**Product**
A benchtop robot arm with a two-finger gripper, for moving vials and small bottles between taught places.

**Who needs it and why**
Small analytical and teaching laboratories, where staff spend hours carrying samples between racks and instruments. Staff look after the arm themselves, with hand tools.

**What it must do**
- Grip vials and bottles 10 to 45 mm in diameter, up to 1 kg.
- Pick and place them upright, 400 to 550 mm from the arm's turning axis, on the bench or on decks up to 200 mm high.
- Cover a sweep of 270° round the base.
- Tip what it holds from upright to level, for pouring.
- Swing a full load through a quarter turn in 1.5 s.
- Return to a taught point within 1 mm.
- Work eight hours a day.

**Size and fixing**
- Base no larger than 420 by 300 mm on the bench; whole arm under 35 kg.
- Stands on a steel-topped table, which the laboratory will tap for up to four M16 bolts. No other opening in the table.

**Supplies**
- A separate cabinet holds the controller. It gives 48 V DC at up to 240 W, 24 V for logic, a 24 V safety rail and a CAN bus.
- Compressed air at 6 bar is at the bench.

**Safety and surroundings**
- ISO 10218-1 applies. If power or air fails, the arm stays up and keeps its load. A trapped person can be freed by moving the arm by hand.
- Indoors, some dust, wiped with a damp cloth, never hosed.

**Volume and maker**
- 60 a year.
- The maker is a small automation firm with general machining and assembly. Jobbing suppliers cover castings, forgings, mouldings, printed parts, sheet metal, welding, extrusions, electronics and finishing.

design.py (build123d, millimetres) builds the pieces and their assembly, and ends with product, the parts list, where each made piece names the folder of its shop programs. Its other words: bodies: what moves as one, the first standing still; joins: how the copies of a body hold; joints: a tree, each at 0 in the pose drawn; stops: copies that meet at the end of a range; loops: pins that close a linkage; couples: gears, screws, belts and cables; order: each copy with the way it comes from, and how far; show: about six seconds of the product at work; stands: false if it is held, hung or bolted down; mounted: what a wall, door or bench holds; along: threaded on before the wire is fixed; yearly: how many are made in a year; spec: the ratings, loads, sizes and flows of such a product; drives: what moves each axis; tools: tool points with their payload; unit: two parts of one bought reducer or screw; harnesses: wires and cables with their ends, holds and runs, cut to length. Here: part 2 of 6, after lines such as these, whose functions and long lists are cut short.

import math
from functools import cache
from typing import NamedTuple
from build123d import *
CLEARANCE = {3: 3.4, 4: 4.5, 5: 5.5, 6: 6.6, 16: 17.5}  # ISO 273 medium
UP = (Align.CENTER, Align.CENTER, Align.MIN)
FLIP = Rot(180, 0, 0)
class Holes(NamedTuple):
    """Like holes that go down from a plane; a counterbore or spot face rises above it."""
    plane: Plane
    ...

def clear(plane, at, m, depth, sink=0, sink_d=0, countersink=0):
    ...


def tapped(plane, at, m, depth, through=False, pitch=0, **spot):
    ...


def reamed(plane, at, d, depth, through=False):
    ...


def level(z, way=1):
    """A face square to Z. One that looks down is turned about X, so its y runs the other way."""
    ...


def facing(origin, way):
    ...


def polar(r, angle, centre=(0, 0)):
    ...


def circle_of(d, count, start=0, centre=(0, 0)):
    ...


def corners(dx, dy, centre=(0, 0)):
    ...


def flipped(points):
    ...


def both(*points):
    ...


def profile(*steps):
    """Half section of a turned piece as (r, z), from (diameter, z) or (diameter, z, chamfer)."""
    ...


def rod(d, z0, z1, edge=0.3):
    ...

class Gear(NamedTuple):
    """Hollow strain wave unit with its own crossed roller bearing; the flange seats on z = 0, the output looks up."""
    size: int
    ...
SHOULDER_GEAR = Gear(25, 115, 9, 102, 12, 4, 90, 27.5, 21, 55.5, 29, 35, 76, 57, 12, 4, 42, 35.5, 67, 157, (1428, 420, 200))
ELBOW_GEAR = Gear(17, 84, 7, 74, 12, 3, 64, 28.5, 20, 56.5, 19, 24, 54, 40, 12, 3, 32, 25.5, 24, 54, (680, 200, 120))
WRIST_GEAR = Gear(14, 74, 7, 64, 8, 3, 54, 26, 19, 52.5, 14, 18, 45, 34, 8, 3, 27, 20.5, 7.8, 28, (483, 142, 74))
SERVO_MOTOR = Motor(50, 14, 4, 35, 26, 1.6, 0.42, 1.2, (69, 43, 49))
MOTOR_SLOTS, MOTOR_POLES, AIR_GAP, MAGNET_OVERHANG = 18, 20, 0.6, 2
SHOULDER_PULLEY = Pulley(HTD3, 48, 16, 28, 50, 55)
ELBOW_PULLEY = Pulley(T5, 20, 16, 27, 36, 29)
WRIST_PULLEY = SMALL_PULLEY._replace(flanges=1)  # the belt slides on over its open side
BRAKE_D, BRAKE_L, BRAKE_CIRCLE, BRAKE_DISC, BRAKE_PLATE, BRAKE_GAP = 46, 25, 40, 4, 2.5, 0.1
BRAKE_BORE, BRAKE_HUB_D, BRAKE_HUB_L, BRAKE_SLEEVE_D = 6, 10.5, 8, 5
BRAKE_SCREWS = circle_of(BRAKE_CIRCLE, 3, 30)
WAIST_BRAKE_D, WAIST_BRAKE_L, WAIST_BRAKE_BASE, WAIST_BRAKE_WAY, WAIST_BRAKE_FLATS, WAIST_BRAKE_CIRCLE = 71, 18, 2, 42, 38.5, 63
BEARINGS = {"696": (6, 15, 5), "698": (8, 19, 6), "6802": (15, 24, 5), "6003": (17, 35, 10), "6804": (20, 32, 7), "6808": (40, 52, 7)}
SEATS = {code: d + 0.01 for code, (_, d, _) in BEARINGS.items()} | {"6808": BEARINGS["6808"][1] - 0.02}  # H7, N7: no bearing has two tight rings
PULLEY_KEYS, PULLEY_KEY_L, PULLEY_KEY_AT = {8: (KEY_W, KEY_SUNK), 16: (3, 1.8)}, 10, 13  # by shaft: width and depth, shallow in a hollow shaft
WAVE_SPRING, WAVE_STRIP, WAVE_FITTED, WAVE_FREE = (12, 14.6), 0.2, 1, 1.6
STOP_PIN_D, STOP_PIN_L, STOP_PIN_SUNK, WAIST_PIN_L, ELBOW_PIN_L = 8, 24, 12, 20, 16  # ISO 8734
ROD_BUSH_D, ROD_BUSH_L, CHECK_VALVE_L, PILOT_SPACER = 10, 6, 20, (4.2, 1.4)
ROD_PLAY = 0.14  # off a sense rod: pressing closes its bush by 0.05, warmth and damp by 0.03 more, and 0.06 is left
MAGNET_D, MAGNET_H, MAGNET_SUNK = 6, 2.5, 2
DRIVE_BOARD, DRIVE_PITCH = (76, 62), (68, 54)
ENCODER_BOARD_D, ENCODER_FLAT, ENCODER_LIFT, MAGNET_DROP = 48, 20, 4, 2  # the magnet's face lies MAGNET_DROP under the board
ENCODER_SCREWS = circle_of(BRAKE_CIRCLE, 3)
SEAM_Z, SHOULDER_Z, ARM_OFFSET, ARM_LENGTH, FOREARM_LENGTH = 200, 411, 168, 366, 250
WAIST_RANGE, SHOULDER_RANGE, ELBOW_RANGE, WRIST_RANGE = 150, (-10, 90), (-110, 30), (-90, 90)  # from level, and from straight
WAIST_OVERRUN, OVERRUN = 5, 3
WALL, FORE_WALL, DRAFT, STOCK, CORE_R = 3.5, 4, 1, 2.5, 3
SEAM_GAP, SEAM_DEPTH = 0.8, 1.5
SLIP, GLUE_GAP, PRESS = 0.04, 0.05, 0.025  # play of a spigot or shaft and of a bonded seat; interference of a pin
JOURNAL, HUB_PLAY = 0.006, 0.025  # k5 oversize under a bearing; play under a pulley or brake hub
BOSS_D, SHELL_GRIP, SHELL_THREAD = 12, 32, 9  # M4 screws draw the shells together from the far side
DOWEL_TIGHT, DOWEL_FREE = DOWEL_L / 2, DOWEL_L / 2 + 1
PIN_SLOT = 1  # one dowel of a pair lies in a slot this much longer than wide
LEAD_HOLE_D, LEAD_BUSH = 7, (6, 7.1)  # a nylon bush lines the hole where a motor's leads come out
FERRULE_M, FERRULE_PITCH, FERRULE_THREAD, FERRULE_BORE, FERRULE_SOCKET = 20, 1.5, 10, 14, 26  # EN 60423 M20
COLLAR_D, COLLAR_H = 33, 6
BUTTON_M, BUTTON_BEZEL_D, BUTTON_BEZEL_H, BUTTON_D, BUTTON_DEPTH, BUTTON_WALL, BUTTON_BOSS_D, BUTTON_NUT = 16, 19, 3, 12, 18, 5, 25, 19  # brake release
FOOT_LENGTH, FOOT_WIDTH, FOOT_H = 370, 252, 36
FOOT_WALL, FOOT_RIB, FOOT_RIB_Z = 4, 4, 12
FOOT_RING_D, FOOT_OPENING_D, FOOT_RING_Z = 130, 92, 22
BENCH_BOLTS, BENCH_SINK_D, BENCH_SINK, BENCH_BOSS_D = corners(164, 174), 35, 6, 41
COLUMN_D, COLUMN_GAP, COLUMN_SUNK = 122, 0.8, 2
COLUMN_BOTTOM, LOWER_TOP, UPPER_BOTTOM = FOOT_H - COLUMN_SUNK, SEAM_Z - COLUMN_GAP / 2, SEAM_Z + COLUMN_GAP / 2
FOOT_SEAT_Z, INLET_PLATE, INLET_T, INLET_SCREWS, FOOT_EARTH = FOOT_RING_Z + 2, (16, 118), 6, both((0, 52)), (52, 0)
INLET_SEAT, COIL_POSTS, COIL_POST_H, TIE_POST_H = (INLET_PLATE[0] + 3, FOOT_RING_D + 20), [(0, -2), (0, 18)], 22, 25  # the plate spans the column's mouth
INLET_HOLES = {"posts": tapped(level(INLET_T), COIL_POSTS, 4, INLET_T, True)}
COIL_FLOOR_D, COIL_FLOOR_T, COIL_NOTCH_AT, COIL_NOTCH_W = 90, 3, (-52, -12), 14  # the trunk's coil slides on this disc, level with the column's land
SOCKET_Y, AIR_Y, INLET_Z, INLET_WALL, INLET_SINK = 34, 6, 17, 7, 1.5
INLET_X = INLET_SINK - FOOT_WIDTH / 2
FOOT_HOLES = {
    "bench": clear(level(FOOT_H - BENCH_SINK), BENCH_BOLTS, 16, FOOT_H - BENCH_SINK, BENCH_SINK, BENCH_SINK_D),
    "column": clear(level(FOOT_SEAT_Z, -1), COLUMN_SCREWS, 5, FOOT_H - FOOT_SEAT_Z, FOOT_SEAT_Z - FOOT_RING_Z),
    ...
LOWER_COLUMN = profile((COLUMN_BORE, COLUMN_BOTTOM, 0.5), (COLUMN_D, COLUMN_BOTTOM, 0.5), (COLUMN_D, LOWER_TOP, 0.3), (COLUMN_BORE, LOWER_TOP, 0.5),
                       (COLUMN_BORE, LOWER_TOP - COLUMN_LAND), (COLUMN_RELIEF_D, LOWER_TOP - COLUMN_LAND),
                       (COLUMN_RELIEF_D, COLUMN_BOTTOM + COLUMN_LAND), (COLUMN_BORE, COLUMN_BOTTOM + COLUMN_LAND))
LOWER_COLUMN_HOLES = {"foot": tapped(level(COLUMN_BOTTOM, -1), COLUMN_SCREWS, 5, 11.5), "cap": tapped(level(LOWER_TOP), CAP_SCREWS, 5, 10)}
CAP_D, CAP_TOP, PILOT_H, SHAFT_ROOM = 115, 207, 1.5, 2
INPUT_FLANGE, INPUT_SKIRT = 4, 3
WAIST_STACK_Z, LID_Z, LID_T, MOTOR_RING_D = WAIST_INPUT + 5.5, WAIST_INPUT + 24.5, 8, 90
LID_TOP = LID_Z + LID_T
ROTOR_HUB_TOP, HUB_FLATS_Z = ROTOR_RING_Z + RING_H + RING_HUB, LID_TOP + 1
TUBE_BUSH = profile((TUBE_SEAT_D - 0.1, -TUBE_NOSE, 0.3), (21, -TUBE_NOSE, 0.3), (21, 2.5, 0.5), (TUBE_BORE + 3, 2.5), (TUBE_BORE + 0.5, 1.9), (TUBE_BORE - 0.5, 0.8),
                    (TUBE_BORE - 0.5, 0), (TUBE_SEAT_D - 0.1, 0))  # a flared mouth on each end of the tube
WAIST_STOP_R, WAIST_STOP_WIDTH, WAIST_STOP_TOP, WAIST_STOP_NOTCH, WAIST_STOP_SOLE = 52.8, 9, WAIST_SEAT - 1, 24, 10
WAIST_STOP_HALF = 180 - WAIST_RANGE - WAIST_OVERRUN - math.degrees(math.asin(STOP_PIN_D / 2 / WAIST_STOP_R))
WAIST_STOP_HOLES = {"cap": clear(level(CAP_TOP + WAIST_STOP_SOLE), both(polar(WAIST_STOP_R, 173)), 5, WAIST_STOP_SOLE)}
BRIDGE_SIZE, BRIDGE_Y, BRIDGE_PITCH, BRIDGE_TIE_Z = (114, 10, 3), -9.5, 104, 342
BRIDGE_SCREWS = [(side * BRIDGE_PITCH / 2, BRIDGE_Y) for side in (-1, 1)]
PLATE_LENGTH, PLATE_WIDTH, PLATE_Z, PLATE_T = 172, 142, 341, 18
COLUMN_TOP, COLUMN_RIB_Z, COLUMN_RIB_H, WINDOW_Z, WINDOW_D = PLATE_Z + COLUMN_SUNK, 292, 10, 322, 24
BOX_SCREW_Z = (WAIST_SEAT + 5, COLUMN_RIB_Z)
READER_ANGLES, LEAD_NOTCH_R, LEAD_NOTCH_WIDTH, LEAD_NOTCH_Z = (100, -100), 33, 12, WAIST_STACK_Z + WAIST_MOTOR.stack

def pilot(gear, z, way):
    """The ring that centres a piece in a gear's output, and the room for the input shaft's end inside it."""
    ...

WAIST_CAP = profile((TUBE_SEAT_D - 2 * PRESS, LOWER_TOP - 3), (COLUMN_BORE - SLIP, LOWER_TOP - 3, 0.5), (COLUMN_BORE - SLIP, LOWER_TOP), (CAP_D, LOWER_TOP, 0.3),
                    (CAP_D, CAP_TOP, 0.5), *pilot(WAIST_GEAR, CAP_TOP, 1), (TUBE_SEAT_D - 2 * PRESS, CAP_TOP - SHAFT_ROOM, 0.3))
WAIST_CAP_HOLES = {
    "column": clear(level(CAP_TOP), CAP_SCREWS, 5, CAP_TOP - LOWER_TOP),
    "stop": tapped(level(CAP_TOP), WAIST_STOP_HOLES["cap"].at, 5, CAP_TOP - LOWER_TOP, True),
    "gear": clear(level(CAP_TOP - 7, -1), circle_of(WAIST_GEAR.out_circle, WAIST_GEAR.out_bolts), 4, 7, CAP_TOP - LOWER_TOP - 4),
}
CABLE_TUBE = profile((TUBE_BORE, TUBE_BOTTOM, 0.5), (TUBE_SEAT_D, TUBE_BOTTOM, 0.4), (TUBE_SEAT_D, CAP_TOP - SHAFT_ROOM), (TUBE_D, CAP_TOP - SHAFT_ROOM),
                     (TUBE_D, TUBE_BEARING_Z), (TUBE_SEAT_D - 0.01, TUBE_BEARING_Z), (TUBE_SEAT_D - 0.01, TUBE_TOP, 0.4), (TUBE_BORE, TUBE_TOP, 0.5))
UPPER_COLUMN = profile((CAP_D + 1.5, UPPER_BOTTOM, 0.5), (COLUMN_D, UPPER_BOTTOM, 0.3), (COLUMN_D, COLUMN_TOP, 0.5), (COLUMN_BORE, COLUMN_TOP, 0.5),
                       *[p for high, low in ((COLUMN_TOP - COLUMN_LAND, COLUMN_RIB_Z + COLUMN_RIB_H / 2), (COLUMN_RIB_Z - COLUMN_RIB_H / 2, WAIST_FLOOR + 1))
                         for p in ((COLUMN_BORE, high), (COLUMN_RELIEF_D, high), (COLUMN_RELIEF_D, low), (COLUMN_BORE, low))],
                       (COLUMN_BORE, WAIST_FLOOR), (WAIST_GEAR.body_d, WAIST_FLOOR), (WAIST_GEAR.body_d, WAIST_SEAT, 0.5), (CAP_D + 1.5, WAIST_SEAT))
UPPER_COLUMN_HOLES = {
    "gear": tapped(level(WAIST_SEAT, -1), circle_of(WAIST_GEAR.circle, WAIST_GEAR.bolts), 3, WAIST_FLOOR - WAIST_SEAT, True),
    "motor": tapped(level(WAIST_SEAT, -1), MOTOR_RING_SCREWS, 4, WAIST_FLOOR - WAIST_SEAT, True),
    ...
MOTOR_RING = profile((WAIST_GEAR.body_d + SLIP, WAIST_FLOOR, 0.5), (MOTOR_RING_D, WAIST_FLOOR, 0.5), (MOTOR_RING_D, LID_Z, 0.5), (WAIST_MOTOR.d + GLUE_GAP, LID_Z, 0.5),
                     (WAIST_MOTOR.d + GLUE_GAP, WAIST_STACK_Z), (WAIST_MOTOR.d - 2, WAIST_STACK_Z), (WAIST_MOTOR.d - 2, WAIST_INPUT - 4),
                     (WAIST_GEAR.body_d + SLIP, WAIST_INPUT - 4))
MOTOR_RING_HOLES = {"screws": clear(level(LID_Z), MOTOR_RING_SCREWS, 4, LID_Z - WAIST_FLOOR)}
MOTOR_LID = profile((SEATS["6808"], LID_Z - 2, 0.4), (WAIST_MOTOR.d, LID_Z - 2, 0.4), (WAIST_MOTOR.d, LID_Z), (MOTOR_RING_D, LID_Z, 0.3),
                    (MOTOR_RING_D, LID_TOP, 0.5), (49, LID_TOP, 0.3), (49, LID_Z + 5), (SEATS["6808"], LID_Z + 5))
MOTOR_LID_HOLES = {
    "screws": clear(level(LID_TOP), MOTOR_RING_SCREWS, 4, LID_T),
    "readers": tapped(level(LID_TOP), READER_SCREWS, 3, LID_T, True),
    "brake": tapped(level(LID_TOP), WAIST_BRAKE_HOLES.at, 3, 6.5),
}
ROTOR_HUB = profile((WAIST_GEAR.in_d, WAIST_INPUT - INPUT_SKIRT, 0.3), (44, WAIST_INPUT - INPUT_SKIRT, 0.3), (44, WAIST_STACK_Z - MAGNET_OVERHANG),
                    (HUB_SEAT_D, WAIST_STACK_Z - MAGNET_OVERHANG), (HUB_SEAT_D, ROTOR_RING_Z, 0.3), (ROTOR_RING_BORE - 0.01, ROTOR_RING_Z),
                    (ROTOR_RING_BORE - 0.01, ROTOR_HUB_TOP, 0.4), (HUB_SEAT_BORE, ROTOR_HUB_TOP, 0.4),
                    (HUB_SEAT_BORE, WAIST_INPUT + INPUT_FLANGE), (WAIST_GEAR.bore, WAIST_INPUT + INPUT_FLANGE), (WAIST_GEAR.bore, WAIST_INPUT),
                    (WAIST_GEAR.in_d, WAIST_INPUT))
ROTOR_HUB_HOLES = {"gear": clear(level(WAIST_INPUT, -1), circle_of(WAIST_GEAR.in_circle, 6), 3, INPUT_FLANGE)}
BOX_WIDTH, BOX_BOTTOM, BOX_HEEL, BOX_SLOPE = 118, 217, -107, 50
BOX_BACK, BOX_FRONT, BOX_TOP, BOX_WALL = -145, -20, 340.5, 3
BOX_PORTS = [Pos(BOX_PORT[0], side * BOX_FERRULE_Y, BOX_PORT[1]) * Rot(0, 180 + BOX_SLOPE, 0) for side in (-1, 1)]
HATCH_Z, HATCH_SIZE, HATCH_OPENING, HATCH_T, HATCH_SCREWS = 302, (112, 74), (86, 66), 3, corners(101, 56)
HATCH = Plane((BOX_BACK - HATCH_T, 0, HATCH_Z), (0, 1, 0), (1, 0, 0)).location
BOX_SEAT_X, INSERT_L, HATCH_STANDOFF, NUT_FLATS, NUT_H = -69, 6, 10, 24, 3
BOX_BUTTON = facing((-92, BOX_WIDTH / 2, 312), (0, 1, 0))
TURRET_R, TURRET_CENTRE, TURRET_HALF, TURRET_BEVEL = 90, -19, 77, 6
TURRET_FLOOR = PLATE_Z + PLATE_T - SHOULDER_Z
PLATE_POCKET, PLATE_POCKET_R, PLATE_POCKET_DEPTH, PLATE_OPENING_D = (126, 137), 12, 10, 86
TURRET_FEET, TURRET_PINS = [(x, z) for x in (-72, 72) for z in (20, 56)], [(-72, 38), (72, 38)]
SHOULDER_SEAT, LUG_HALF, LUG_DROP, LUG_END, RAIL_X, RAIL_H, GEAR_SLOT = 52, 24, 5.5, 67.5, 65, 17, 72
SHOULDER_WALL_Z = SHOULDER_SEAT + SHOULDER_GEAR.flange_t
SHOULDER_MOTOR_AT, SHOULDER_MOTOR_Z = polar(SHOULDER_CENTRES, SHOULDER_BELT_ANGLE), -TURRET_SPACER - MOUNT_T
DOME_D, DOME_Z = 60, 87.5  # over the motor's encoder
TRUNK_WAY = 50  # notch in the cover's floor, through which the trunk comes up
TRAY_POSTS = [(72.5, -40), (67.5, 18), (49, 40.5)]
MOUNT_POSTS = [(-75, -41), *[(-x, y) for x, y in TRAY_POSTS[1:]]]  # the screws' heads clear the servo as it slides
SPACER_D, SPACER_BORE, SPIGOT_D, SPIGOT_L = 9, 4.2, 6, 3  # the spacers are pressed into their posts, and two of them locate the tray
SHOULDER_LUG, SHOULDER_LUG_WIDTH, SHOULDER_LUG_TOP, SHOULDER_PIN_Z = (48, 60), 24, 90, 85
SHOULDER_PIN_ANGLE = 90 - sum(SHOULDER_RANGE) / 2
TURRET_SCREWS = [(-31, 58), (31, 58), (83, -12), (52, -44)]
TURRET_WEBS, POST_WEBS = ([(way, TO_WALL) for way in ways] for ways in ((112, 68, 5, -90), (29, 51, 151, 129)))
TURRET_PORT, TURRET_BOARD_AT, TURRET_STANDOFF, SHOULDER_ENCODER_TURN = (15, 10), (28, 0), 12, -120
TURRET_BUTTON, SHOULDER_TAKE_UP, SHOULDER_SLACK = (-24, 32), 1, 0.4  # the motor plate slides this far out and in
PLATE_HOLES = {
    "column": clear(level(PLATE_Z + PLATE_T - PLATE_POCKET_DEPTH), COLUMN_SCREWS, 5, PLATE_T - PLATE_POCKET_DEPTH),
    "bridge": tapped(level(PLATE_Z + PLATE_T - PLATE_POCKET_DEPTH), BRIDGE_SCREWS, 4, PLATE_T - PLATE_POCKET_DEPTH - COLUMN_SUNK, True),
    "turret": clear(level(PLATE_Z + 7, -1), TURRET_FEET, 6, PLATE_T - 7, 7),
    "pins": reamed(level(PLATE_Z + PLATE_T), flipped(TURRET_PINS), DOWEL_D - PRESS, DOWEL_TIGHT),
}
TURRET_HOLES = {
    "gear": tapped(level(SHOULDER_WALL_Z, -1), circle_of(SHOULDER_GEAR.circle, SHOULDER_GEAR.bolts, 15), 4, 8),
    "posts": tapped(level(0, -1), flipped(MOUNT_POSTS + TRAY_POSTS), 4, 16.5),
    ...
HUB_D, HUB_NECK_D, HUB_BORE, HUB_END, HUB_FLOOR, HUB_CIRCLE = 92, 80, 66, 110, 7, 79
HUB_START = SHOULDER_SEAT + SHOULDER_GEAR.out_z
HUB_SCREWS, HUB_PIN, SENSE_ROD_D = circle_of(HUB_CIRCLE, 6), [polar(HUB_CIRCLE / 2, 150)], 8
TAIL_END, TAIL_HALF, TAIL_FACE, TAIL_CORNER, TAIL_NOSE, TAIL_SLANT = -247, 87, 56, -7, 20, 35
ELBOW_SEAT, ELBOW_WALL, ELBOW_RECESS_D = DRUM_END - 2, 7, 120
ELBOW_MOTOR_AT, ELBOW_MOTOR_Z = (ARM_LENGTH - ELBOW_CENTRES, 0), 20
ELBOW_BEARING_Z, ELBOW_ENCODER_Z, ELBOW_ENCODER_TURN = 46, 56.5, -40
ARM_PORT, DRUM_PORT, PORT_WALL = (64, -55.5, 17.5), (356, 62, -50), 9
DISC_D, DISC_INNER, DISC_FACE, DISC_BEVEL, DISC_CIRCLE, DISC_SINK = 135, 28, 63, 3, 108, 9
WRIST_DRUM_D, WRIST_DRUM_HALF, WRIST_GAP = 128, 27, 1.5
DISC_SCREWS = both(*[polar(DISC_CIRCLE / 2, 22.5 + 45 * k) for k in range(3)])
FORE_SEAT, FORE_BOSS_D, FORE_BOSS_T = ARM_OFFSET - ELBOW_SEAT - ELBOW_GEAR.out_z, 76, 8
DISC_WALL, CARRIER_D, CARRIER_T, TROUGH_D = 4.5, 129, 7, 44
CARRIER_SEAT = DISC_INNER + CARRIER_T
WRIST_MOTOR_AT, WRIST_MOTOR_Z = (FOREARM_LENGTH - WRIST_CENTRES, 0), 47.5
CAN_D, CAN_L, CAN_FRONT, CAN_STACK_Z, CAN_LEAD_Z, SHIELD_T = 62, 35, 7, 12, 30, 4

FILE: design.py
SERVO_SCREWS = circle_of(46, 4, 45)  # as on a 40 mm servo flange
SHIELD_SCREWS = circle_of(56, 3)
BRAKE_Z = CAN_L + SHIELD_T
SHIELD_Z, SHIELD_LIP = CAN_L - 2, BRAKE_Z - 1
REAR_BEARING_Z = SHIELD_LIP - WAVE_FITTED - BEARINGS["696"][2]  # both outer rings slide, and a wave spring behind this one takes up the end play
SERVO_BOARD_Z, PULLEY_GAP, SHAFT_NOSE, FLAT_DEPTH = BRAKE_Z + BRAKE_L + ENCODER_LIFT, 1, 21, 0.5
HOLDER_D, HOLDER_GRIP, HOLDER_WEB = 9, 4, 1
SHAFT_TAIL = SERVO_BOARD_Z - MAGNET_DROP - MAGNET_H - HOLDER_WEB


def magnet_pocket(d, z):
    """The end of a turned piece that centres a magnet, which stands on z."""
    return (d, z + MAGNET_SUNK), (MAGNET_D + GLUE_GAP, z + MAGNET_SUNK), (MAGNET_D + GLUE_GAP, z), (0, z)


HOLDER_BORE = BRAKE_BORE - HUB_PLAY - PRESS
MAGNET_HOLDER = profile((0, 0), (HOLDER_BORE, 0), (HOLDER_BORE, -HOLDER_GRIP), (HOLDER_D, -HOLDER_GRIP, 0.3), *magnet_pocket(HOLDER_D, HOLDER_WEB))
SERVO_CAN = profile((16, 0), (CAN_D, 0, 0.5), (CAN_D, CAN_L, 0.3), (SERVO_MOTOR.d + GLUE_GAP, CAN_L, 0.4), (SERVO_MOTOR.d + GLUE_GAP, CAN_STACK_Z),
                    (SERVO_MOTOR.d - 1.6, CAN_STACK_Z), (SERVO_MOTOR.d - 1.6, CAN_FRONT), (SEATS["698"], CAN_FRONT, 0.3), (SEATS["698"], 1), (16, 1))
SERVO_CAN_HOLES = {
    "front": tapped(level(0, -1), SERVO_SCREWS, 4, 9),
    "shield": tapped(level(CAN_L), SHIELD_SCREWS, 3, 7),
    "leads": Holes(facing((-CAN_D / 2, 0, CAN_LEAD_Z), (-1, 0, 0)), [(0, 0)], LEAD_HOLE_D, 7, True),
}
SERVO_SHIELD = profile((SEATS["696"], REAR_BEARING_Z, 0.3), (21, REAR_BEARING_Z, 0.3), (21, SHIELD_Z), (SERVO_MOTOR.d, SHIELD_Z, 0.4), (SERVO_MOTOR.d, CAN_L),
                       (CAN_D, CAN_L, 0.3), (CAN_D, BRAKE_Z, 0.3), (11.5, BRAKE_Z), (11.5, SHIELD_LIP), (SEATS["696"], SHIELD_LIP))
SERVO_SHIELD_HOLES = {
    "can": clear(level(BRAKE_Z), SHIELD_SCREWS, 3, SHIELD_T),
    "brake": tapped(level(BRAKE_Z), BRAKE_SCREWS, 3, BRAKE_Z - SHIELD_Z, True),
}
BRAKE_THREADS = tapped(level(BRAKE_L), ENCODER_SCREWS, 3, 6)  # for the encoder
ROTOR_Z, ROTOR_END = CAN_STACK_Z - MAGNET_OVERHANG, CAN_STACK_Z + SERVO_MOTOR.stack + MAGNET_OVERHANG
SERVO_SHAFT = profile((0, -SHAFT_NOSE), (8 - HUB_PLAY, -SHAFT_NOSE, 0.5), (8 - HUB_PLAY, 0), (8 + JOURNAL, 0.5), (8 + JOURNAL, CAN_FRONT),
                      (10.5, CAN_FRONT), (10.5, CAN_FRONT + 1), (28, CAN_FRONT + 1, 0.3), (28, ROTOR_Z),
                      (SERVO_MOTOR.bore, ROTOR_Z), (SERVO_MOTOR.bore, ROTOR_END, 0.5), (8, ROTOR_END), (8, REAR_BEARING_Z), (BRAKE_BORE + JOURNAL, REAR_BEARING_Z),
                      (BRAKE_BORE + JOURNAL, SHIELD_LIP - WAVE_FITTED), (BRAKE_BORE - HUB_PLAY, SHIELD_LIP), (BRAKE_BORE - HUB_PLAY, SHAFT_TAIL, 0.3), (0, SHAFT_TAIL))
SERVO_FLAT = (-SHAFT_NOSE, -PULLEY_GAP)


class InputShaft(NamedTuple):
    """Carries a pulley on a gear's input; z = 0 is the input's end face."""
    gear: Gear
    d: float
    bore: float
    shoulder: float
    end: float
    flat: tuple
    key: tuple  # its height and side
    journal: tuple = ()  # bore and width of a bearing on its end

    @property
    def section(self):
        rim, stem = self.gear.in_d + 4, self.d - HUB_PLAY
        tip, inside = [(stem, self.end, 0.5)], [(0, self.end)]
        if self.journal:
            d, z = self.journal[0] - HUB_PLAY, self.end - self.journal[1]
            tip = [(stem, z), (d, z), (d, self.end, 0.5)]
        if self.bore:  # seat of the bush that guides the sense rod
            inside = [(ROD_BUSH_D, self.end, 0.3), (ROD_BUSH_D, self.end - ROD_BUSH_L), (self.bore, self.end - ROD_BUSH_L)]
        return profile((self.gear.in_d, -INPUT_SKIRT, 0.3), (rim, -INPUT_SKIRT, 0.3), (rim, INPUT_FLANGE, 0.3), (self.d + 2, INPUT_FLANGE),
                       (self.d + 2, self.shoulder, 0.2), (stem, self.shoulder), *tip, *inside, (self.bore, 0, 1) if self.bore else (0, 0), (self.gear.in_d, 0))

    @property
    def holes(self):
        return clear(level(0, -1), circle_of(self.gear.in_circle, 6), 3, INPUT_FLANGE)


SHOULDER_PULLEY_Z = SHOULDER_SEAT + SHOULDER_GEAR.in_z - SHOULDER_MOTOR_Z - PULLEY_GAP
ELBOW_PULLEY_Z = ELBOW_SEAT + ELBOW_GEAR.in_z + ELBOW_MOTOR_Z + PULLEY_GAP
WRIST_PULLEY_Z = 8
SHOULDER_SHAFT = InputShaft(SHOULDER_GEAR, SHOULDER_PULLEY.bore, SENSE_ROD_D + 1, SHOULDER_PULLEY_Z - SHOULDER_PULLEY.length, SHOULDER_PULLEY_Z,
                            (SHOULDER_PULLEY_Z - 8, SHOULDER_PULLEY_Z), (SHOULDER_PULLEY_Z - PULLEY_KEY_AT, -1))
ELBOW_SHAFT = InputShaft(ELBOW_GEAR, ELBOW_PULLEY.bore, SENSE_ROD_D + 1, ELBOW_PULLEY_Z, ELBOW_PULLEY_Z + 30, (ELBOW_PULLEY_Z + 0.5, ELBOW_PULLEY_Z + 8),
                         (ELBOW_PULLEY_Z + PULLEY_KEY_AT, 1), BEARINGS["6802"][::2])
WRIST_SHAFT = InputShaft(WRIST_GEAR, WRIST_PULLEY.bore, 0, WRIST_PULLEY_Z, WRIST_PULLEY_Z + 20, (WRIST_PULLEY_Z + 0.5, WRIST_PULLEY_Z + 8),
                         (WRIST_PULLEY_Z + PULLEY_KEY_AT, 1))


def sense_rod(spigot, reach):
    """Brings an output's angle to its encoder: pressed in as far as its shoulder, z = 0, and guided by a bush just behind the magnet."""
    return profile((0, -spigot), (SPIGOT_D, -spigot, 0.3), (SPIGOT_D, 0), (SENSE_ROD_D - ROD_PLAY, 0), *magnet_pocket(SENSE_ROD_D - ROD_PLAY, reach))


SHOULDER_ROD_Z, ELBOW_ROD_Z, MAGNET_SEAT = HUB_START + SHAFT_ROOM, FORE_SEAT - SHAFT_ROOM, ENCODER_LIFT - MAGNET_DROP - MAGNET_H
SHOULDER_ROD = sense_rod(HUB_FLOOR - SHAFT_ROOM, SHOULDER_ROD_Z - SHOULDER_MOTOR_Z + MAGNET_SEAT)
ELBOW_ROD = sense_rod(FORE_BOSS_T - SHAFT_ROOM, ARM_OFFSET + ELBOW_ENCODER_Z + MAGNET_SEAT - ELBOW_ROD_Z)

# ---------------------------------------------------------------- wrist
WRIST_SEAT = WRIST_MOTOR_Z + PULLEY_GAP - WRIST_PULLEY_Z + WRIST_GEAR.in_z
WEB_Z, WEB_T, WRIST_DRUM_BORE, AXLE_FLANGE = WRIST_SEAT - WRIST_GEAR.out_z, 5, 112, 3
AXLE_PILOT_D, AXLE_D, AXLE_END = WRIST_GEAR.shaft_d + 5, BEARINGS["6804"][0] + JOURNAL, -CARRIER_SEAT - 2
AXLE_SEAT, WRIST_ENCODER_Z = WEB_Z - WEB_T - AXLE_FLANGE, CARRIER_SEAT + 1.5
GEAR_CARRIER = profile((WRIST_GEAR.body_d, WRIST_SEAT, 0.5), (WRIST_GEAR.flange_d - 2, WRIST_SEAT, 0.5), (WRIST_GEAR.flange_d - 2, DISC_INNER),
                       (CARRIER_D - 2 * SLIP, DISC_INNER, 0.3), (CARRIER_D - 2 * SLIP, CARRIER_SEAT, 0.5), (96, CARRIER_SEAT, 0.3), (96, CARRIER_SEAT - 3),
                       (WRIST_GEAR.body_d, CARRIER_SEAT - 3))
GEAR_CARRIER_HOLES = {
    "gear": tapped(level(WRIST_SEAT, -1), circle_of(WRIST_GEAR.circle, WRIST_GEAR.bolts), 3, 7),
    "disc": tapped(level(DISC_INNER, -1), DISC_SCREWS, 5, CARRIER_T, True),
}
BEARING_CARRIER = profile((SEATS["6804"], DISC_INNER, 0.4), (CARRIER_D - 2 * SLIP, DISC_INNER, 0.3), (CARRIER_D - 2 * SLIP, CARRIER_SEAT, 0.5), (48, CARRIER_SEAT),
                          (48, WRIST_ENCODER_Z, 0.3), (SEATS["6804"], WRIST_ENCODER_Z))  # the bearing floats: the gear alone locates the drum
BEARING_CARRIER_HOLES = {
    "disc": tapped(level(CARRIER_SEAT), DISC_SCREWS, 5, CARRIER_T, True),
    "encoder": tapped(level(WRIST_ENCODER_Z), ENCODER_SCREWS, 3, WRIST_ENCODER_Z - DISC_INNER, True),
}
WRIST_DRUM = profile((WRIST_DRUM_BORE + 8, -WRIST_DRUM_HALF, 0.5), (WRIST_DRUM_D, -WRIST_DRUM_HALF, 0.8), (WRIST_DRUM_D, WRIST_DRUM_HALF, 0.8),
                     (WRIST_DRUM_BORE + 8, WRIST_DRUM_HALF, 0.5), (WRIST_DRUM_BORE + 8, 15), (WRIST_DRUM_BORE, 15), (WRIST_DRUM_BORE, WEB_Z),
                     (AXLE_PILOT_D, WEB_Z, 0.3), (AXLE_PILOT_D, WEB_Z - WEB_T, 0.4), (WRIST_DRUM_BORE + 8, WEB_Z - WEB_T))
STEM_D, STEM_TOP, STEM_SPIGOT_D, STEM_END, STEM_SCREWS, STEM_LOCK_Z = 28, -61.5, 25, -96, [(-7, 0), (7, 0)], -85
STEM_PIN, JAW_PIN_D, JAW_PIN_L = [(0, -9)], 3, 8  # a dowel in each end of the stem clocks the gripper
WRIST_DRUM_HOLES = {
    "gear": clear(level(WEB_Z - WEB_T, -1), circle_of(WRIST_GEAR.out_circle, WRIST_GEAR.out_bolts), 3, WEB_T),
    "stem": tapped(facing((0, STEM_TOP, 0), (0, -1, 0)), STEM_SCREWS, 4, 6.5, True),
    "pin": reamed(facing((0, STEM_TOP, 0), (0, -1, 0)), flipped(STEM_PIN), JAW_PIN_D + 0.02, 6, True),
}
WRIST_AXLE = profile((0, AXLE_END + 1), (MAGNET_D + 0.1, AXLE_END + 1), (MAGNET_D + 0.1, AXLE_END), (AXLE_D, AXLE_END, 0.5), (AXLE_D, -DISC_INNER), (23, -DISC_INNER),
                     (23, AXLE_SEAT), (42, AXLE_SEAT, 0.3), (42, WEB_Z - WEB_T, 0.3), (AXLE_PILOT_D - SLIP, WEB_Z - WEB_T), *pilot(WRIST_GEAR, WEB_Z, 1)[1:],
                     (0, WEB_Z - SHAFT_ROOM))
WRIST_AXLE_HOLES = {"gear": clear(level(AXLE_SEAT, -1), WRIST_DRUM_HOLES["gear"].at, 3, AXLE_FLANGE)}

# ---------------------------------------------------------------- gripper; places are (y, z) from the wrist axis
BLOCK_X, BLOCK_Y, BLOCK_TOP, BLOCK_BOTTOM, BLOCK_EDGE = 38, 68, -78, -146, 0.6
LINK_TOP, LINK_BOTTOM, GUIDE_TOP, GUIDE_BOTTOM = (37, -159), (53, -254), (17.5, -169.5), (30.5, -242)
LINK_WIDTH, LINK_R, FINGER_WIDTH, SIDE_PLAY, MILL_R = 25, 9.5, 32, 0.2, 3.2
FORK = LINK_WIDTH + 2 * SIDE_PLAY
CHEEK_OUTLINE, CHEEK_R = [(37, BLOCK_BOTTOM), (47, -153), (47, -166), (30, -181)], 7
CARRIER_OUTLINE, EAR_R = [(27, -296), (34, -296), (45, -254), (27, -242)], 6.5
EAR_WAIST_AT, EAR_WAIST_R = (48, -236), 10  # the hollow between a carrier's two ears
JAW_FACE, JAW_BACK, JAW_TOP, JAW_KNEE, JAW_TIP, JAW_WIDTH, JAW_TIP_WIDTH = 18, 27, -254, -297, -322, 42, 29
PAD_T = 0.5
VEE, VEE_DEPTH = 6, 1.6  # half the width of the V in each jaw: its flanks take 10 to 45 round, and it stays clear of the jaw's screws
FORK_FLOOR, FORK_STEP = -250, (38, -265.5)
PIN_D, BUSH_D, BUSH_L, TRUNNION_D, PIVOT_HEAD = 6, 8, 10, 8, (12.5, 3.2, 3)
GUIDE_D, GUIDE_HEAD, GUIDE_REACH, GUIDE_ROD_D, GUIDE_THREAD = 11, 5, 35, 4, 8
GUIDE_LENGTH = math.dist(GUIDE_TOP, GUIDE_BOTTOM)
GUIDE_ANGLE = math.degrees(math.atan2(GUIDE_BOTTOM[0] - GUIDE_TOP[0], GUIDE_TOP[1] - GUIDE_BOTTOM[1]))
NOSE, NOSE_D, LEVER_T = (7.5, LINK_TOP[1]), 7, 5  # the link's lever lies in the spool of the piston rod
CHEEK_LUG, CHEEK_LUG_T, CHEEK_SCREWS = (11, 26), 3.5, corners(13, 39)
CYLINDER_D, CYLINDER_TOP, PISTON_TOP, PISTON_L, PISTON_ROD_D, SPOOL_D, SPOOL_T = 25, -105.5, -112, 12, 8, 20, 2.5
GLAND_TOP, GLAND_FLANGE_D, GLAND_FLANGE_T, OPEN_STROKE, SHUT_STROKE = -131, 29, 3, 2.6, 5.24
PISTON_END, PORT_Z, PORT_Y, PASSAGE_D = GLAND_TOP + OPEN_STROKE, -102, (0, 20), 3.5
STUD_END = PISTON_END + 9.5  # the rod's thread is blind in the piston, so no air passes the seal by it
PISTON_RING_Z, GLAND_RING_Z, ROD_RING_Z = PISTON_TOP - PISTON_L / 2, -137, -135
HOSE_CLIP_AT = (-9, -126)  # (x, z) of its screw on the far face
JAW_SCREWS, JAW_PIN = [(-7, 259.5), (7, 259.5)], [(0, 282)]


def o_ring_groove(d, z):
    """Squeezes a 21 x 2 ring by 15% in a 25 bore."""
    return [(d, z - 1.35), (21.6, z - 1.35), (21.6, z + 1.35), (d, z + 1.35)]


STEM = profile((0, STEM_END), (STEM_SPIGOT_D - SLIP, STEM_END, 0.5), (STEM_SPIGOT_D - SLIP, BLOCK_TOP), (STEM_D - SLIP, BLOCK_TOP), (STEM_D - SLIP, STEM_TOP, 0.3), (0, STEM_TOP))
STEM_HOLES = {
    "drum": clear(level(STEM_END + 5, -1), STEM_SCREWS, 4, STEM_TOP - STEM_END - 5, 5),
    "lock": tapped(facing((0, STEM_SPIGOT_D / 2, STEM_LOCK_Z), (0, 1, 0)), [(0, 0)], 5, 10),
    "drum pin": reamed(level(STEM_TOP), STEM_PIN, JAW_PIN_D - PRESS, JAW_PIN_L / 2),
    "block pin": reamed(level(STEM_END, -1), flipped(STEM_PIN), JAW_PIN_D - PRESS, JAW_PIN_L / 2),
}

BLOCK_HOLES = {
    "cheeks": tapped(level(BLOCK_BOTTOM, -1), CHEEK_SCREWS, 4, 10),
    "pin": reamed(level(STEM_END - 0.5), STEM_PIN, JAW_PIN_D + 0.02, JAW_PIN_L / 2),
    "top passage": Holes(level(CYLINDER_TOP, -1), [(0, 0)], PASSAGE_D, PORT_Z - CYLINDER_TOP + 1),
    "riser": tapped(level(BLOCK_BOTTOM, -1), [(0, -PORT_Y[1])], 6, 7)._replace(depth=PORT_Z - BLOCK_BOTTOM + 3),
    "ports": tapped(facing((-BLOCK_X / 2, 0, PORT_Z), (-1, 0, 0)), [(y, 0) for y in PORT_Y], 5, 5)._replace(depth=BLOCK_X / 2 + 1.5),
    "lock": clear(facing((0, BLOCK_Y / 2 - 5.5, STEM_LOCK_Z), (0, 1, 0)), [(0, 0)], 5, 17, 5.5),
    "clip": tapped(facing((HOSE_CLIP_AT[0], BLOCK_Y / 2, HOSE_CLIP_AT[1]), (0, 1, 0)), [(0, 0)], 4, 7),
    "cross passage": tapped(facing((0, BLOCK_Y / 2, GLAND_TOP + 2), (0, 1, 0)), [(0, 0)], 3, 5)._replace(depth=(BLOCK_Y - CYLINDER_D) / 2 + 1),
}
PISTON = profile((0, PISTON_END), (14, PISTON_END, 0.3), (14, PISTON_TOP - PISTON_L), (CYLINDER_D - 0.1, PISTON_TOP - PISTON_L, 0.4),
                 *o_ring_groove(CYLINDER_D - 0.1, PISTON_RING_Z), (CYLINDER_D - 0.1, PISTON_TOP, 0.5), (0, PISTON_TOP))
PISTON_THREAD = tapped(level(PISTON_END, -1), [(0, 0)], 6, STUD_END - PISTON_END + 1.5)
SPOOL_LOW, SPOOL_HIGH = NOSE[1] - NOSE_D / 2 - 0.03, NOSE[1] + NOSE_D / 2 + 0.03
PISTON_ROD = profile((0, SPOOL_LOW - SPOOL_T), (SPOOL_D, SPOOL_LOW - SPOOL_T, 0.5), (SPOOL_D, SPOOL_LOW), (6, SPOOL_LOW), (6, SPOOL_HIGH), (SPOOL_D, SPOOL_HIGH),
                     (SPOOL_D, SPOOL_HIGH + SPOOL_T, 0.5), (PISTON_ROD_D - SLIP, SPOOL_HIGH + SPOOL_T), (PISTON_ROD_D - SLIP, PISTON_END, 0.3), (4.6, PISTON_END),
                     (4.6, PISTON_END + 2), (6, PISTON_END + 2), (6, STUD_END, 0.7), (0, STUD_END))
ROD_GLAND = profile((PISTON_ROD_D, BLOCK_BOTTOM, 0.3), (GLAND_FLANGE_D - 0.2, BLOCK_BOTTOM, 0.3), (GLAND_FLANGE_D - 0.2, BLOCK_BOTTOM + GLAND_FLANGE_T, 0.3),
                    (CYLINDER_D - SLIP, BLOCK_BOTTOM + GLAND_FLANGE_T), *o_ring_groove(CYLINDER_D - SLIP, GLAND_RING_Z), (CYLINDER_D - SLIP, GLAND_TOP, 0.5),
                    (PISTON_ROD_D, GLAND_TOP, 0.3), (PISTON_ROD_D, ROD_RING_Z + 1), (10.4, ROD_RING_Z + 1), (10.4, ROD_RING_Z - 1), (PISTON_ROD_D, ROD_RING_Z - 1))
PIVOT_PIN = rod(PIN_D - 0.03, -FINGER_WIDTH / 2, FINGER_WIDTH / 2)
TRUNNION_HALF = FINGER_WIDTH / 2 + 0.1
TRUNNION = rod(TRUNNION_D - SLIP, -TRUNNION_HALF, TRUNNION_HALF)
PIN_HOLES = {way: tapped(level(way * FINGER_WIDTH / 2, way), [(0, 0)], 4, 7) for way in (1, -1)}
TRUNNION_HOLES = {way: tapped(level(way * TRUNNION_HALF, way), [(0, 0)], 4, 7) for way in (1, -1)}
TRUNNION_HOLES["rod"] = tapped(facing((0, TRUNNION_D / 2, 0), (0, 1, 0)), [(0, 0)], GUIDE_ROD_D, TRUNNION_D, True)
GUIDE_SLEEVE = rod(GUIDE_D, -GUIDE_REACH, GUIDE_HEAD, 0.8)
GUIDE_SLEEVE_HOLES = {
    "rod": tapped(level(-GUIDE_REACH, -1), [(0, 0)], GUIDE_ROD_D, GUIDE_THREAD + 1),
    "pin": reamed(facing((GUIDE_D / 2, 0, 0), (1, 0, 0)), [(0, 0)], PIN_D, GUIDE_D, True),
}
GUIDE_ROD = rod(GUIDE_ROD_D, -GUIDE_LENGTH - 3.5, GUIDE_THREAD - GUIDE_REACH, 0.5)


# ---------------------------------------------------------------- sketches and features
def outline(points, plane=Plane.XY, radius=0):
    with BuildSketch(plane) as sketch:
        area = sum(a[0] * b[1] - b[0] * a[1] for a, b in zip(points, [*points[1:], points[0]]))
        Polygon(*(points if area > 0 else points[::-1]), align=None)
        if radius:
            fillet(sketch.vertices(), radius)
    return sketch.sketch


def half_section(points):
    return outline(points, Plane.XZ)


def drill(*tables):
    """Cuts tables of holes out of the piece that is being built."""
    for h in tables:
        steps = [(0, h.sink), (h.sink_d, h.sink), (h.sink_d, 0)] if h.sink else [(0, 0)]
        if h.countersink:
            steps += [(h.countersink, 0), (h.d, (h.d - h.countersink) / 2), (h.d, -h.depth)]
        elif h.thread:
            steps += [(h.thread, 0), (h.thread, -h.thread_depth)] + ([] if h.through else [(h.d, -h.thread_depth), (h.d, -h.depth)])
        else:
            steps += [(h.d, 0), (h.d, -h.depth)] + ([(h.d - 0.2, -h.depth), (h.d - 0.2, -h.depth - 1)] if h.ream and not h.through else [])
        with BuildPart(mode=Mode.PRIVATE) as cutter:
            revolve(half_section(profile(*steps, (0, steps[-1][1]))), Axis.Z)
        with Locations(*h.seats()):
            add(cutter.part, mode=Mode.SUBTRACT)


def bore(at, d, z0, z1, mode=Mode.SUBTRACT, lead_in=0):
    """A round seat from its mouth at z0 to z1."""
    way = math.copysign(1, z1 - z0)
    with Locations((*at, (z0 + z1) / 2)):
        Cylinder(d / 2, abs(z1 - z0), mode=mode)
    if lead_in:
        with Locations(Plane((*at, z0), (1, 0, 0), (0, 0, way))):
            Cone(d / 2 + lead_in, d / 2, lead_in, align=UP, mode=mode)


def pin_slot(at, hole):
    """For the other dowel of a pair: as wide as the round hole, and pointing at it."""
    with BuildSketch(hole.plane) as slot:
        SlotCenterPoint(at, Vector(at) + (Vector(hole.at[0]) - Vector(at)).normalized() * PIN_SLOT / 2, hole.d)
    return slot.sketch


def block(x, y, z, mode=Mode.SUBTRACT):
    """A box between two values on each axis."""
    with Locations((sum(x) / 2, sum(y) / 2, sum(z) / 2)):
        Box(*(abs(b - a) for a, b in (x, y, z)), mode=mode)


def posts(points, d, tip, root):
    """Takes drafted bosses out of a core."""
    height = abs(root - tip)
    with Locations(*[Plane((x, y, tip), (1, 0, 0), (0, 0, root - tip)) for x, y in points]):
        Cone(d / 2, d / 2 + height * math.tan(math.radians(DRAFT)), height, align=UP, mode=Mode.SUBTRACT)


def wall_posts(points, webs, d, tip, root):
    """Bosses that spread into the wall beside them, so that no thin wedge of sand is left; a web is (direction, spread)."""
    def plan(r, spread):
        flank = polar(r, 90 + spread)
        with BuildSketch() as sketch:
            with BuildLine():
                Polyline(*both(flank, polar(1.5 * d, spread, flank), (2 * d, d / 2)))
                ThreePointArc(flipped([flank])[0], (-r, 0), flank)
            make_face()
        return sketch.sketch

    slope = math.tan(math.radians(DRAFT))
    for at, (way, spread) in zip(points, webs):
        loft([Pos(*at, z) * Rot(0, 0, way) * plan(d / 2 + abs(z - tip) * slope, spread) for z in (tip, root)], ruled=True, mode=Mode.SUBTRACT)


def slab(plan, side, start, face, bevel, wall=0, widest=0):
    """A drafted, bevelled body on one side of the parting, or the room inside its wall; plan(inset, bevel, radius) gives its outline."""
    radius = CORE_R if wall else 0
    if wall:
        start, face, bevel = start - 1, face - WALL, max(bevel - 2, 2)
    slope = math.tan(math.radians(DRAFT))
    with BuildPart() as body:
        loft([Pos(0, 0, side * z) * plan(wall + (z - widest) * slope, edge, radius) for z, edge in ((start, 0), (face - bevel, 0), (face, bevel))], ruled=True)
    return body.part


def bar_plan(start, end, half):
    return lambda inset, bevel, radius: outline(both((start + inset, half - inset - bevel), (end - inset, half - inset - bevel)), radius=radius)


def round_plan(at, d):
    def plan(inset, bevel, radius):
        with BuildSketch() as sketch:
            with Locations(at):
                Circle(d / 2 - inset - bevel)
        return sketch.sketch
    return plan


def tail_plan(inset, bevel, radius):
    slant, half, nose = math.radians(TAIL_SLANT), TAIL_HALF - inset - bevel, TAIL_NOSE - inset - bevel
    corner = TAIL_CORNER - (inset + bevel) * (1 - math.sin(slant)) / math.cos(slant)
    return outline(both((TAIL_END + inset, half), (corner, half), (nose, half - (nose - corner) / math.tan(slant))), radius=radius)


def turret_plan(floor):
    def plan(inset, bevel, radius):
        r, low = TURRET_R - inset - bevel, floor + inset + bevel
        x = math.sqrt(r ** 2 - (low - TURRET_CENTRE) ** 2)
        with BuildSketch() as sketch:
            with BuildLine():
                Line((-x, low), (x, low))
                ThreePointArc((x, low), (0, TURRET_CENTRE + r), (-x, low))
            make_face()
        return sketch.sketch
    return plan


def oval_plan(at, length, width, turn=0):
    def plan(inset, bevel, radius):
        with BuildSketch() as sketch:
            with Locations(at):
                SlotOverall(length - 2 * (inset + bevel), width - 2 * (inset + bevel), rotation=turn)
        return sketch.sketch
    return plan


def seam_land(plans):
    """What is left of a shell's rim inside the shadow gap of its seam."""
    with BuildSketch() as land:
        for plan in plans:
            add(plan(SEAM_DEPTH, 0, 0))
    return land.sketch


def seam_gap(plans, z, x=(-500, 500)):
    with BuildSketch(Plane.XY.offset(z)) as gap:
        add(outline(both((x[0], 200), (x[1], 200))))
        add(seam_land(plans), mode=Mode.SUBTRACT)
    return gap.sketch


def lathe_piece(section, holes=None):
    with BuildPart() as piece:
        revolve(half_section(section), Axis.Z)
        drill(*(holes or {}).values())
    return piece.part


FAR = (-600, 600)


# ---------------------------------------------------------------- foot and column
@cache
def foot_pattern():
    return slab(oval_plan((0, 0), FOOT_LENGTH, FOOT_WIDTH, 90), 1, -STOCK, FOOT_H, 1)


@cache
def foot_core():
    deck = FOOT_H - FOOT_WALL
    with BuildPart() as core:
        add(slab(oval_plan((0, 0), FOOT_LENGTH - 2 * FOOT_WALL, FOOT_WIDTH - 2 * FOOT_WALL, 90), 1, -STOCK - 1, deck, CORE_R))
        posts(BENCH_BOLTS, BENCH_BOSS_D, FOOT_RING_Z, FOOT_H)
        posts(BENCH_BOLTS, BENCH_BOSS_D - 13, -STOCK, FOOT_H)
        posts([(0, 0)], FOOT_RING_D, FOOT_RING_Z, FOOT_H)
        block((FAR[0], INLET_X + INLET_WALL), (AIR_Y - 11, SOCKET_Y + 16), FAR)
        with BuildSketch(Plane.XY.offset(FOOT_RIB_Z)):  # ribs from the column through the bolts to the rim
            for x, y in BENCH_BOLTS[:2]:
                Rectangle(FOOT_LENGTH, FOOT_RIB, rotation=math.degrees(math.atan2(y, x)))
        extrude(amount=FOOT_H, mode=Mode.SUBTRACT)
        bore((0, 0), FOOT_OPENING_D, 0, FOOT_H, Mode.ADD)
    return core.part


def make_foot():
    with BuildPart() as foot:
        add(foot_pattern())
        add(foot_core(), mode=Mode.SUBTRACT)
        block(FAR, FAR, (-10, 0))
        block((-INLET_SEAT[0] / 2, INLET_SEAT[0] / 2), (-INLET_SEAT[1] / 2, INLET_SEAT[1] / 2), (0, FOOT_SEAT_Z))
        bore((0, 0), COLUMN_D + 0.1, FOOT_H, COLUMN_BOTTOM)
        drill(*FOOT_HOLES.values())
    return foot.part


def make_inlet_plate():
    with BuildPart() as plate:
        with BuildSketch():
            RectangleRounded(*INLET_PLATE, 4)
            with Locations(*INLET_SCREWS):
                Circle(CLEARANCE[4] / 2, mode=Mode.SUBTRACT)
        extrude(amount=INLET_T)
        drill(*INLET_HOLES.values())
    return plate.part


def make_coil_floor():
    with BuildPart() as floor:
        with BuildSketch() as plan:
            Circle(COIL_FLOOR_D / 2)
            with Locations(COIL_NOTCH_AT):
                SlotOverall(COIL_FLOOR_D, COIL_NOTCH_W, mode=Mode.SUBTRACT)
            fillet(plan.vertices().sort_by(Axis.X)[:2], 3)
            with Locations(*COIL_POSTS):
                Circle(CLEARANCE[4] / 2, mode=Mode.SUBTRACT)
        extrude(amount=COIL_FLOOR_T)
    return floor.part


def make_lower_column():
    return lathe_piece(LOWER_COLUMN, LOWER_COLUMN_HOLES)


def make_waist_cap():
    return lathe_piece(WAIST_CAP, WAIST_CAP_HOLES)


def make_cable_tube():
    return lathe_piece(CABLE_TUBE)


def make_upper_column():
    return lathe_piece(UPPER_COLUMN, UPPER_COLUMN_HOLES)


def make_tube_bush():
    return lathe_piece(TUBE_BUSH)


def waist_stop_plan():
    with BuildSketch(Plane.XY.offset(CAP_TOP)) as plan:
        Circle(WAIST_STOP_R + WAIST_STOP_WIDTH / 2)
        Circle(WAIST_STOP_R - WAIST_STOP_WIDTH / 2, mode=Mode.SUBTRACT)
        add(outline([(0, 0), *both(polar(COLUMN_D, 180 - WAIST_STOP_HALF))]), mode=Mode.INTERSECT)
    return plan.sketch


def make_waist_stop():
    with BuildPart() as stop:
        extrude(waist_stop_plan(), WAIST_STOP_TOP - CAP_TOP)
        block(FAR, (-WAIST_STOP_NOTCH / 2, WAIST_STOP_NOTCH / 2), (CAP_TOP + WAIST_STOP_SOLE, WAIST_STOP_TOP))
        drill(*WAIST_STOP_HOLES.values())
    return stop.part


def lead_notch():
    """The waist motor's leads rise through it, beside the brake."""
    with BuildSketch(Plane.XY.offset(LEAD_NOTCH_Z)) as notch:
        with Locations((-LEAD_NOTCH_R, 0)):
            RectangleRounded(MOTOR_RING_D / 2 - LEAD_NOTCH_R + 4, LEAD_NOTCH_WIDTH, MILL_R, align=(Align.MAX, Align.CENTER))
    return notch.sketch


def notched(section, holes):
    with BuildPart() as ring:
        revolve(half_section(section), Axis.Z)
        extrude(lead_notch(), LID_TOP - LEAD_NOTCH_Z, mode=Mode.SUBTRACT)
        drill(*holes.values())
    return ring.part


def make_waist_motor_housing():
    return notched(MOTOR_RING, MOTOR_RING_HOLES)


def make_waist_motor_lid():
    return notched(MOTOR_LID, MOTOR_LID_HOLES)


def make_waist_rotor_hub():
    with BuildPart() as hub:
        revolve(half_section(ROTOR_HUB), Axis.Z)
        for side in (-1, 1):  # flats for the brake's disc
            block((side * (WAIST_BRAKE_FLATS - SLIP) / 2, side * WAIST_BRAKE_D), FAR, (HUB_FLATS_Z, ROTOR_HUB_TOP))
        drill(*ROTOR_HUB_HOLES.values())
    return hub.part


def make_cable_bridge():
    """Turns with the turret and holds the trunk on the waist's axis, so that it twists without sweeping the tube's mouth."""
    (length, width, thickness), floor = BRIDGE_SIZE, PLATE_Z + PLATE_T - PLATE_POCKET_DEPTH
    face = BRIDGE_Y + width / 2
    with BuildPart() as bridge:
        with BuildSketch(Plane.XY.offset(floor)):
            with Locations((0, BRIDGE_Y)):
                SlotOverall(length, width)
        extrude(amount=thickness)
        block((-38, 38), (face - width, face), (floor - 3, floor), Mode.ADD)
        block((-5, 5), (face - 4, face), (BRIDGE_TIE_Z - 5, floor), Mode.ADD)  # tongue for the tie, with a lip that keeps it on
        block((-7, 7), (face - 6, face), (BRIDGE_TIE_Z - 5, BRIDGE_TIE_Z - 3), Mode.ADD)
        drill(clear(level(floor + thickness), BRIDGE_SCREWS, 4, thickness))
    return bridge.part


def box_side(inset):
    slope = math.radians(BOX_SLOPE)
    heel, back, low = BOX_HEEL + inset * math.tan(slope / 2), BOX_BACK + inset, BOX_BOTTOM + inset
    return outline([(BOX_FRONT - inset, low), (BOX_FRONT - inset, BOX_TOP - inset), (back, BOX_TOP - inset), (back, low + (heel - back) * math.tan(slope)), (heel, low)], Plane.XZ)


def make_rear_box():
    with BuildPart() as room:
        extrude(box_side(BOX_WALL), BOX_WIDTH / 2 - BOX_WALL, both=True)
        bore((0, 0), COLUMN_D + 2 * BOX_WALL, BOX_BOTTOM, BOX_TOP)
        for z in BOX_SCREW_Z:
            block((BOX_SEAT_X, 0), (-8, 8), (z - 8, z + 8))
        with BuildSketch(*[Plane(port) for port in BOX_PORTS]):  # pockets hold the nuts while the ferrules are screwed in
            Circle(NUT_FLATS / 2 + 7)
            RegularPolygon(NUT_FLATS / 2 + 0.2, 6, major_radius=False, mode=Mode.SUBTRACT)
        extrude(amount=-BOX_WALL - NUT_H, mode=Mode.SUBTRACT)
        with Locations(*[HATCH * Pos(x, y, HATCH_T) for x, y in HATCH_SCREWS]):
            Box(12, 12, INSERT_L + 4, align=UP, mode=Mode.SUBTRACT)
    with BuildPart() as box:
        extrude(box_side(0), BOX_WIDTH / 2, both=True)
        chamfer([e for e in box.edges() if e.center().X < BOX_FRONT - 1 and e.center().Z < BOX_TOP - 1], 1)
        bore((0, 0), COLUMN_D, BOX_BOTTOM, BOX_TOP)
        add(room.part, mode=Mode.SUBTRACT)
        with Locations(HATCH):
            Box(*HATCH_OPENING, HATCH_T + BOX_WALL + 1, align=UP, mode=Mode.SUBTRACT)
        seat = facing((BOX_SEAT_X, 0, 0), (-1, 0, 0))
        drill(clear(seat, UPPER_COLUMN_HOLES["box"].at, 5, 10),
              Holes(seat.offset(70), UPPER_COLUMN_HOLES["box"].at[:1], 10, 40),  # vent, and the way for the key
              Holes(seat, [(0, -WINDOW_Z)], WINDOW_D, 12),
              Holes(BOX_BUTTON, [(0, 0)], BUTTON_M + 0.4, BOX_WALL),
              Holes(Plane(HATCH * Pos(0, 0, HATCH_T) * FLIP), HATCH_SCREWS, 5, INSERT_L + 2),
              *[Holes(Plane(port), [(0, 0)], FERRULE_M + 0.4, BOX_WALL) for port in BOX_PORTS])
    return box.part


def make_hatch():
    with BuildPart() as hatch:
        with BuildSketch():
            RectangleRounded(*HATCH_SIZE, 4)
            with Locations(*HATCH_SCREWS):
                Circle(CLEARANCE[4] / 2, mode=Mode.SUBTRACT)
            with Locations(*corners(*DRIVE_PITCH)):
                Circle(CLEARANCE[3] / 2, mode=Mode.SUBTRACT)
            with GridLocations(0, 9, 1, 5):
                SlotOverall(48, 3, mode=Mode.SUBTRACT)
        extrude(amount=HATCH_T)
    return hatch.part


# ---------------------------------------------------------------- turret
def make_turret_plate():
    with BuildPart() as plate:
        with BuildSketch(Plane.XY.offset(PLATE_Z)):
            RectangleRounded(PLATE_LENGTH, PLATE_WIDTH, 1.5)
            Circle(PLATE_OPENING_D / 2, mode=Mode.SUBTRACT)
        extrude(amount=PLATE_T)
        with BuildSketch(Plane.XY.offset(PLATE_Z + PLATE_T)):
            RectangleRounded(*PLATE_POCKET, PLATE_POCKET_R)
        extrude(amount=-PLATE_POCKET_DEPTH, mode=Mode.SUBTRACT)
        bore((0, 0), COLUMN_D + 0.1, PLATE_Z, COLUMN_TOP)
        drill(*PLATE_HOLES.values())
    return plate.part


@cache
def turret_pattern():
    with BuildPart() as body:
        add(slab(turret_plan(TURRET_FLOOR - STOCK), 1, -STOCK, TURRET_HALF, TURRET_BEVEL))
        with Locations((0, TURRET_FLOOR)):  # lug for the gear's two lowest screws
            add(slab(bar_plan(-LUG_HALF - STOCK, LUG_HALF + STOCK, LUG_DROP + STOCK), 1, -STOCK, LUG_END + STOCK, 1))
        for side, end in zip((-1, 1), SHOULDER_RANGE):  # stops for the pin in the hub
            with Locations(Rot(0, 0, SHOULDER_PIN_ANGLE + end + side * OVERRUN) * Pos(0, side * (STOP_PIN_D + SHOULDER_LUG_WIDTH) / 2)):
                add(slab(bar_plan(*SHOULDER_LUG, SHOULDER_LUG_WIDTH / 2), 1, TURRET_HALF - 1, SHOULDER_LUG_TOP, 1, widest=SHOULDER_PIN_Z))
    return body.part


@cache
def turret_core():
    with BuildPart() as core:
        add(slab(turret_plan(TURRET_FLOOR), 1, -STOCK, TURRET_HALF, TURRET_BEVEL, WALL))
        posts([(0, 0)], SHOULDER_GEAR.flange_d - 2, SHOULDER_WALL_Z - STOCK, TURRET_HALF)
        wall_posts(TURRET_SCREWS, TURRET_WEBS, BOSS_D - 2, -STOCK, TURRET_HALF)
        wall_posts(TRAY_POSTS[1:] + MOUNT_POSTS[1:], POST_WEBS, BOSS_D - 2, -STOCK, TURRET_HALF)
        block((-GEAR_SLOT / 2, GEAR_SLOT / 2), (TURRET_FLOOR, 0), (SHOULDER_WALL_Z - STOCK, TURRET_HALF))
        for side in (-1, 1):
            block((side * RAIL_X, side * TURRET_R), (TURRET_FLOOR, TURRET_FLOOR + RAIL_H), (-STOCK, TURRET_HALF))
        block((-GEAR_SLOT / 2, GEAR_SLOT / 2), (TURRET_FLOOR - 10, 0), (-STOCK - 1, SHOULDER_WALL_Z - STOCK), Mode.ADD)
        bore((0, 0), SHOULDER_GEAR.body_d - 2 * STOCK, 0, TURRET_HALF, Mode.ADD)
    return core.part

def make_turret():
    with BuildPart() as turret:
        add(turret_pattern())
        add(turret_core(), mode=Mode.SUBTRACT)
        block(FAR, FAR, (-10, 0))
        with BuildSketch(TURRET_HOLES["feet"].plane):
            Rectangle(3 * TURRET_R, 3 * TURRET_HALF)
            Rectangle(2 * LUG_HALF, 2 * LUG_END, mode=Mode.SUBTRACT)
        extrude(amount=LUG_DROP, mode=Mode.SUBTRACT)
        block(FAR, (TURRET_FLOOR - 20, TURRET_FLOOR - LUG_DROP), FAR)
        bore((0, 0), SHOULDER_GEAR.flange_d + 1, 0, SHOULDER_WALL_Z)
        bore((0, 0), SHOULDER_GEAR.body_d, SHOULDER_WALL_Z, TURRET_HALF, lead_in=0.5)
        extrude(pin_slot(TURRET_PINS[0], TURRET_HOLES["pin"]), -DOWEL_FREE, mode=Mode.SUBTRACT)
        drill(*TURRET_HOLES.values())
    return turret.part


TURRET_COVER_PLAN = turret_plan(TURRET_FLOOR + 0.3)


def turret_cover_body(wall):
    with BuildPart() as body:
        add(slab(TURRET_COVER_PLAN, -1, -STOCK, TURRET_HALF, TURRET_BEVEL, wall))
        add(slab(round_plan(SHOULDER_MOTOR_AT, DOME_D), -1, TURRET_HALF - 12, DOME_Z, 2, wall, TURRET_HALF))
    return body.part


@cache
def turret_cover_pattern():
    return turret_cover_body(0)


@cache
def turret_cover_core():
    with BuildPart() as core:
        add(turret_cover_body(WALL))
        wall_posts(TURRET_SCREWS, TURRET_WEBS, BOSS_D, STOCK, -TURRET_HALF)
        posts([TURRET_PORT], COLLAR_D + 3, PORT_WALL + 1 - TURRET_HALF, -TURRET_HALF)
        posts([TURRET_BUTTON], BUTTON_BOSS_D, BUTTON_WALL + 1 - TURRET_HALF, -TURRET_HALF)
        block((-TRUNK_WAY / 2, TRUNK_WAY / 2), (TURRET_FLOOR - 10, 0), (STOCK + 1, -TRUNK_WAY / 2), Mode.ADD)
    return core.part
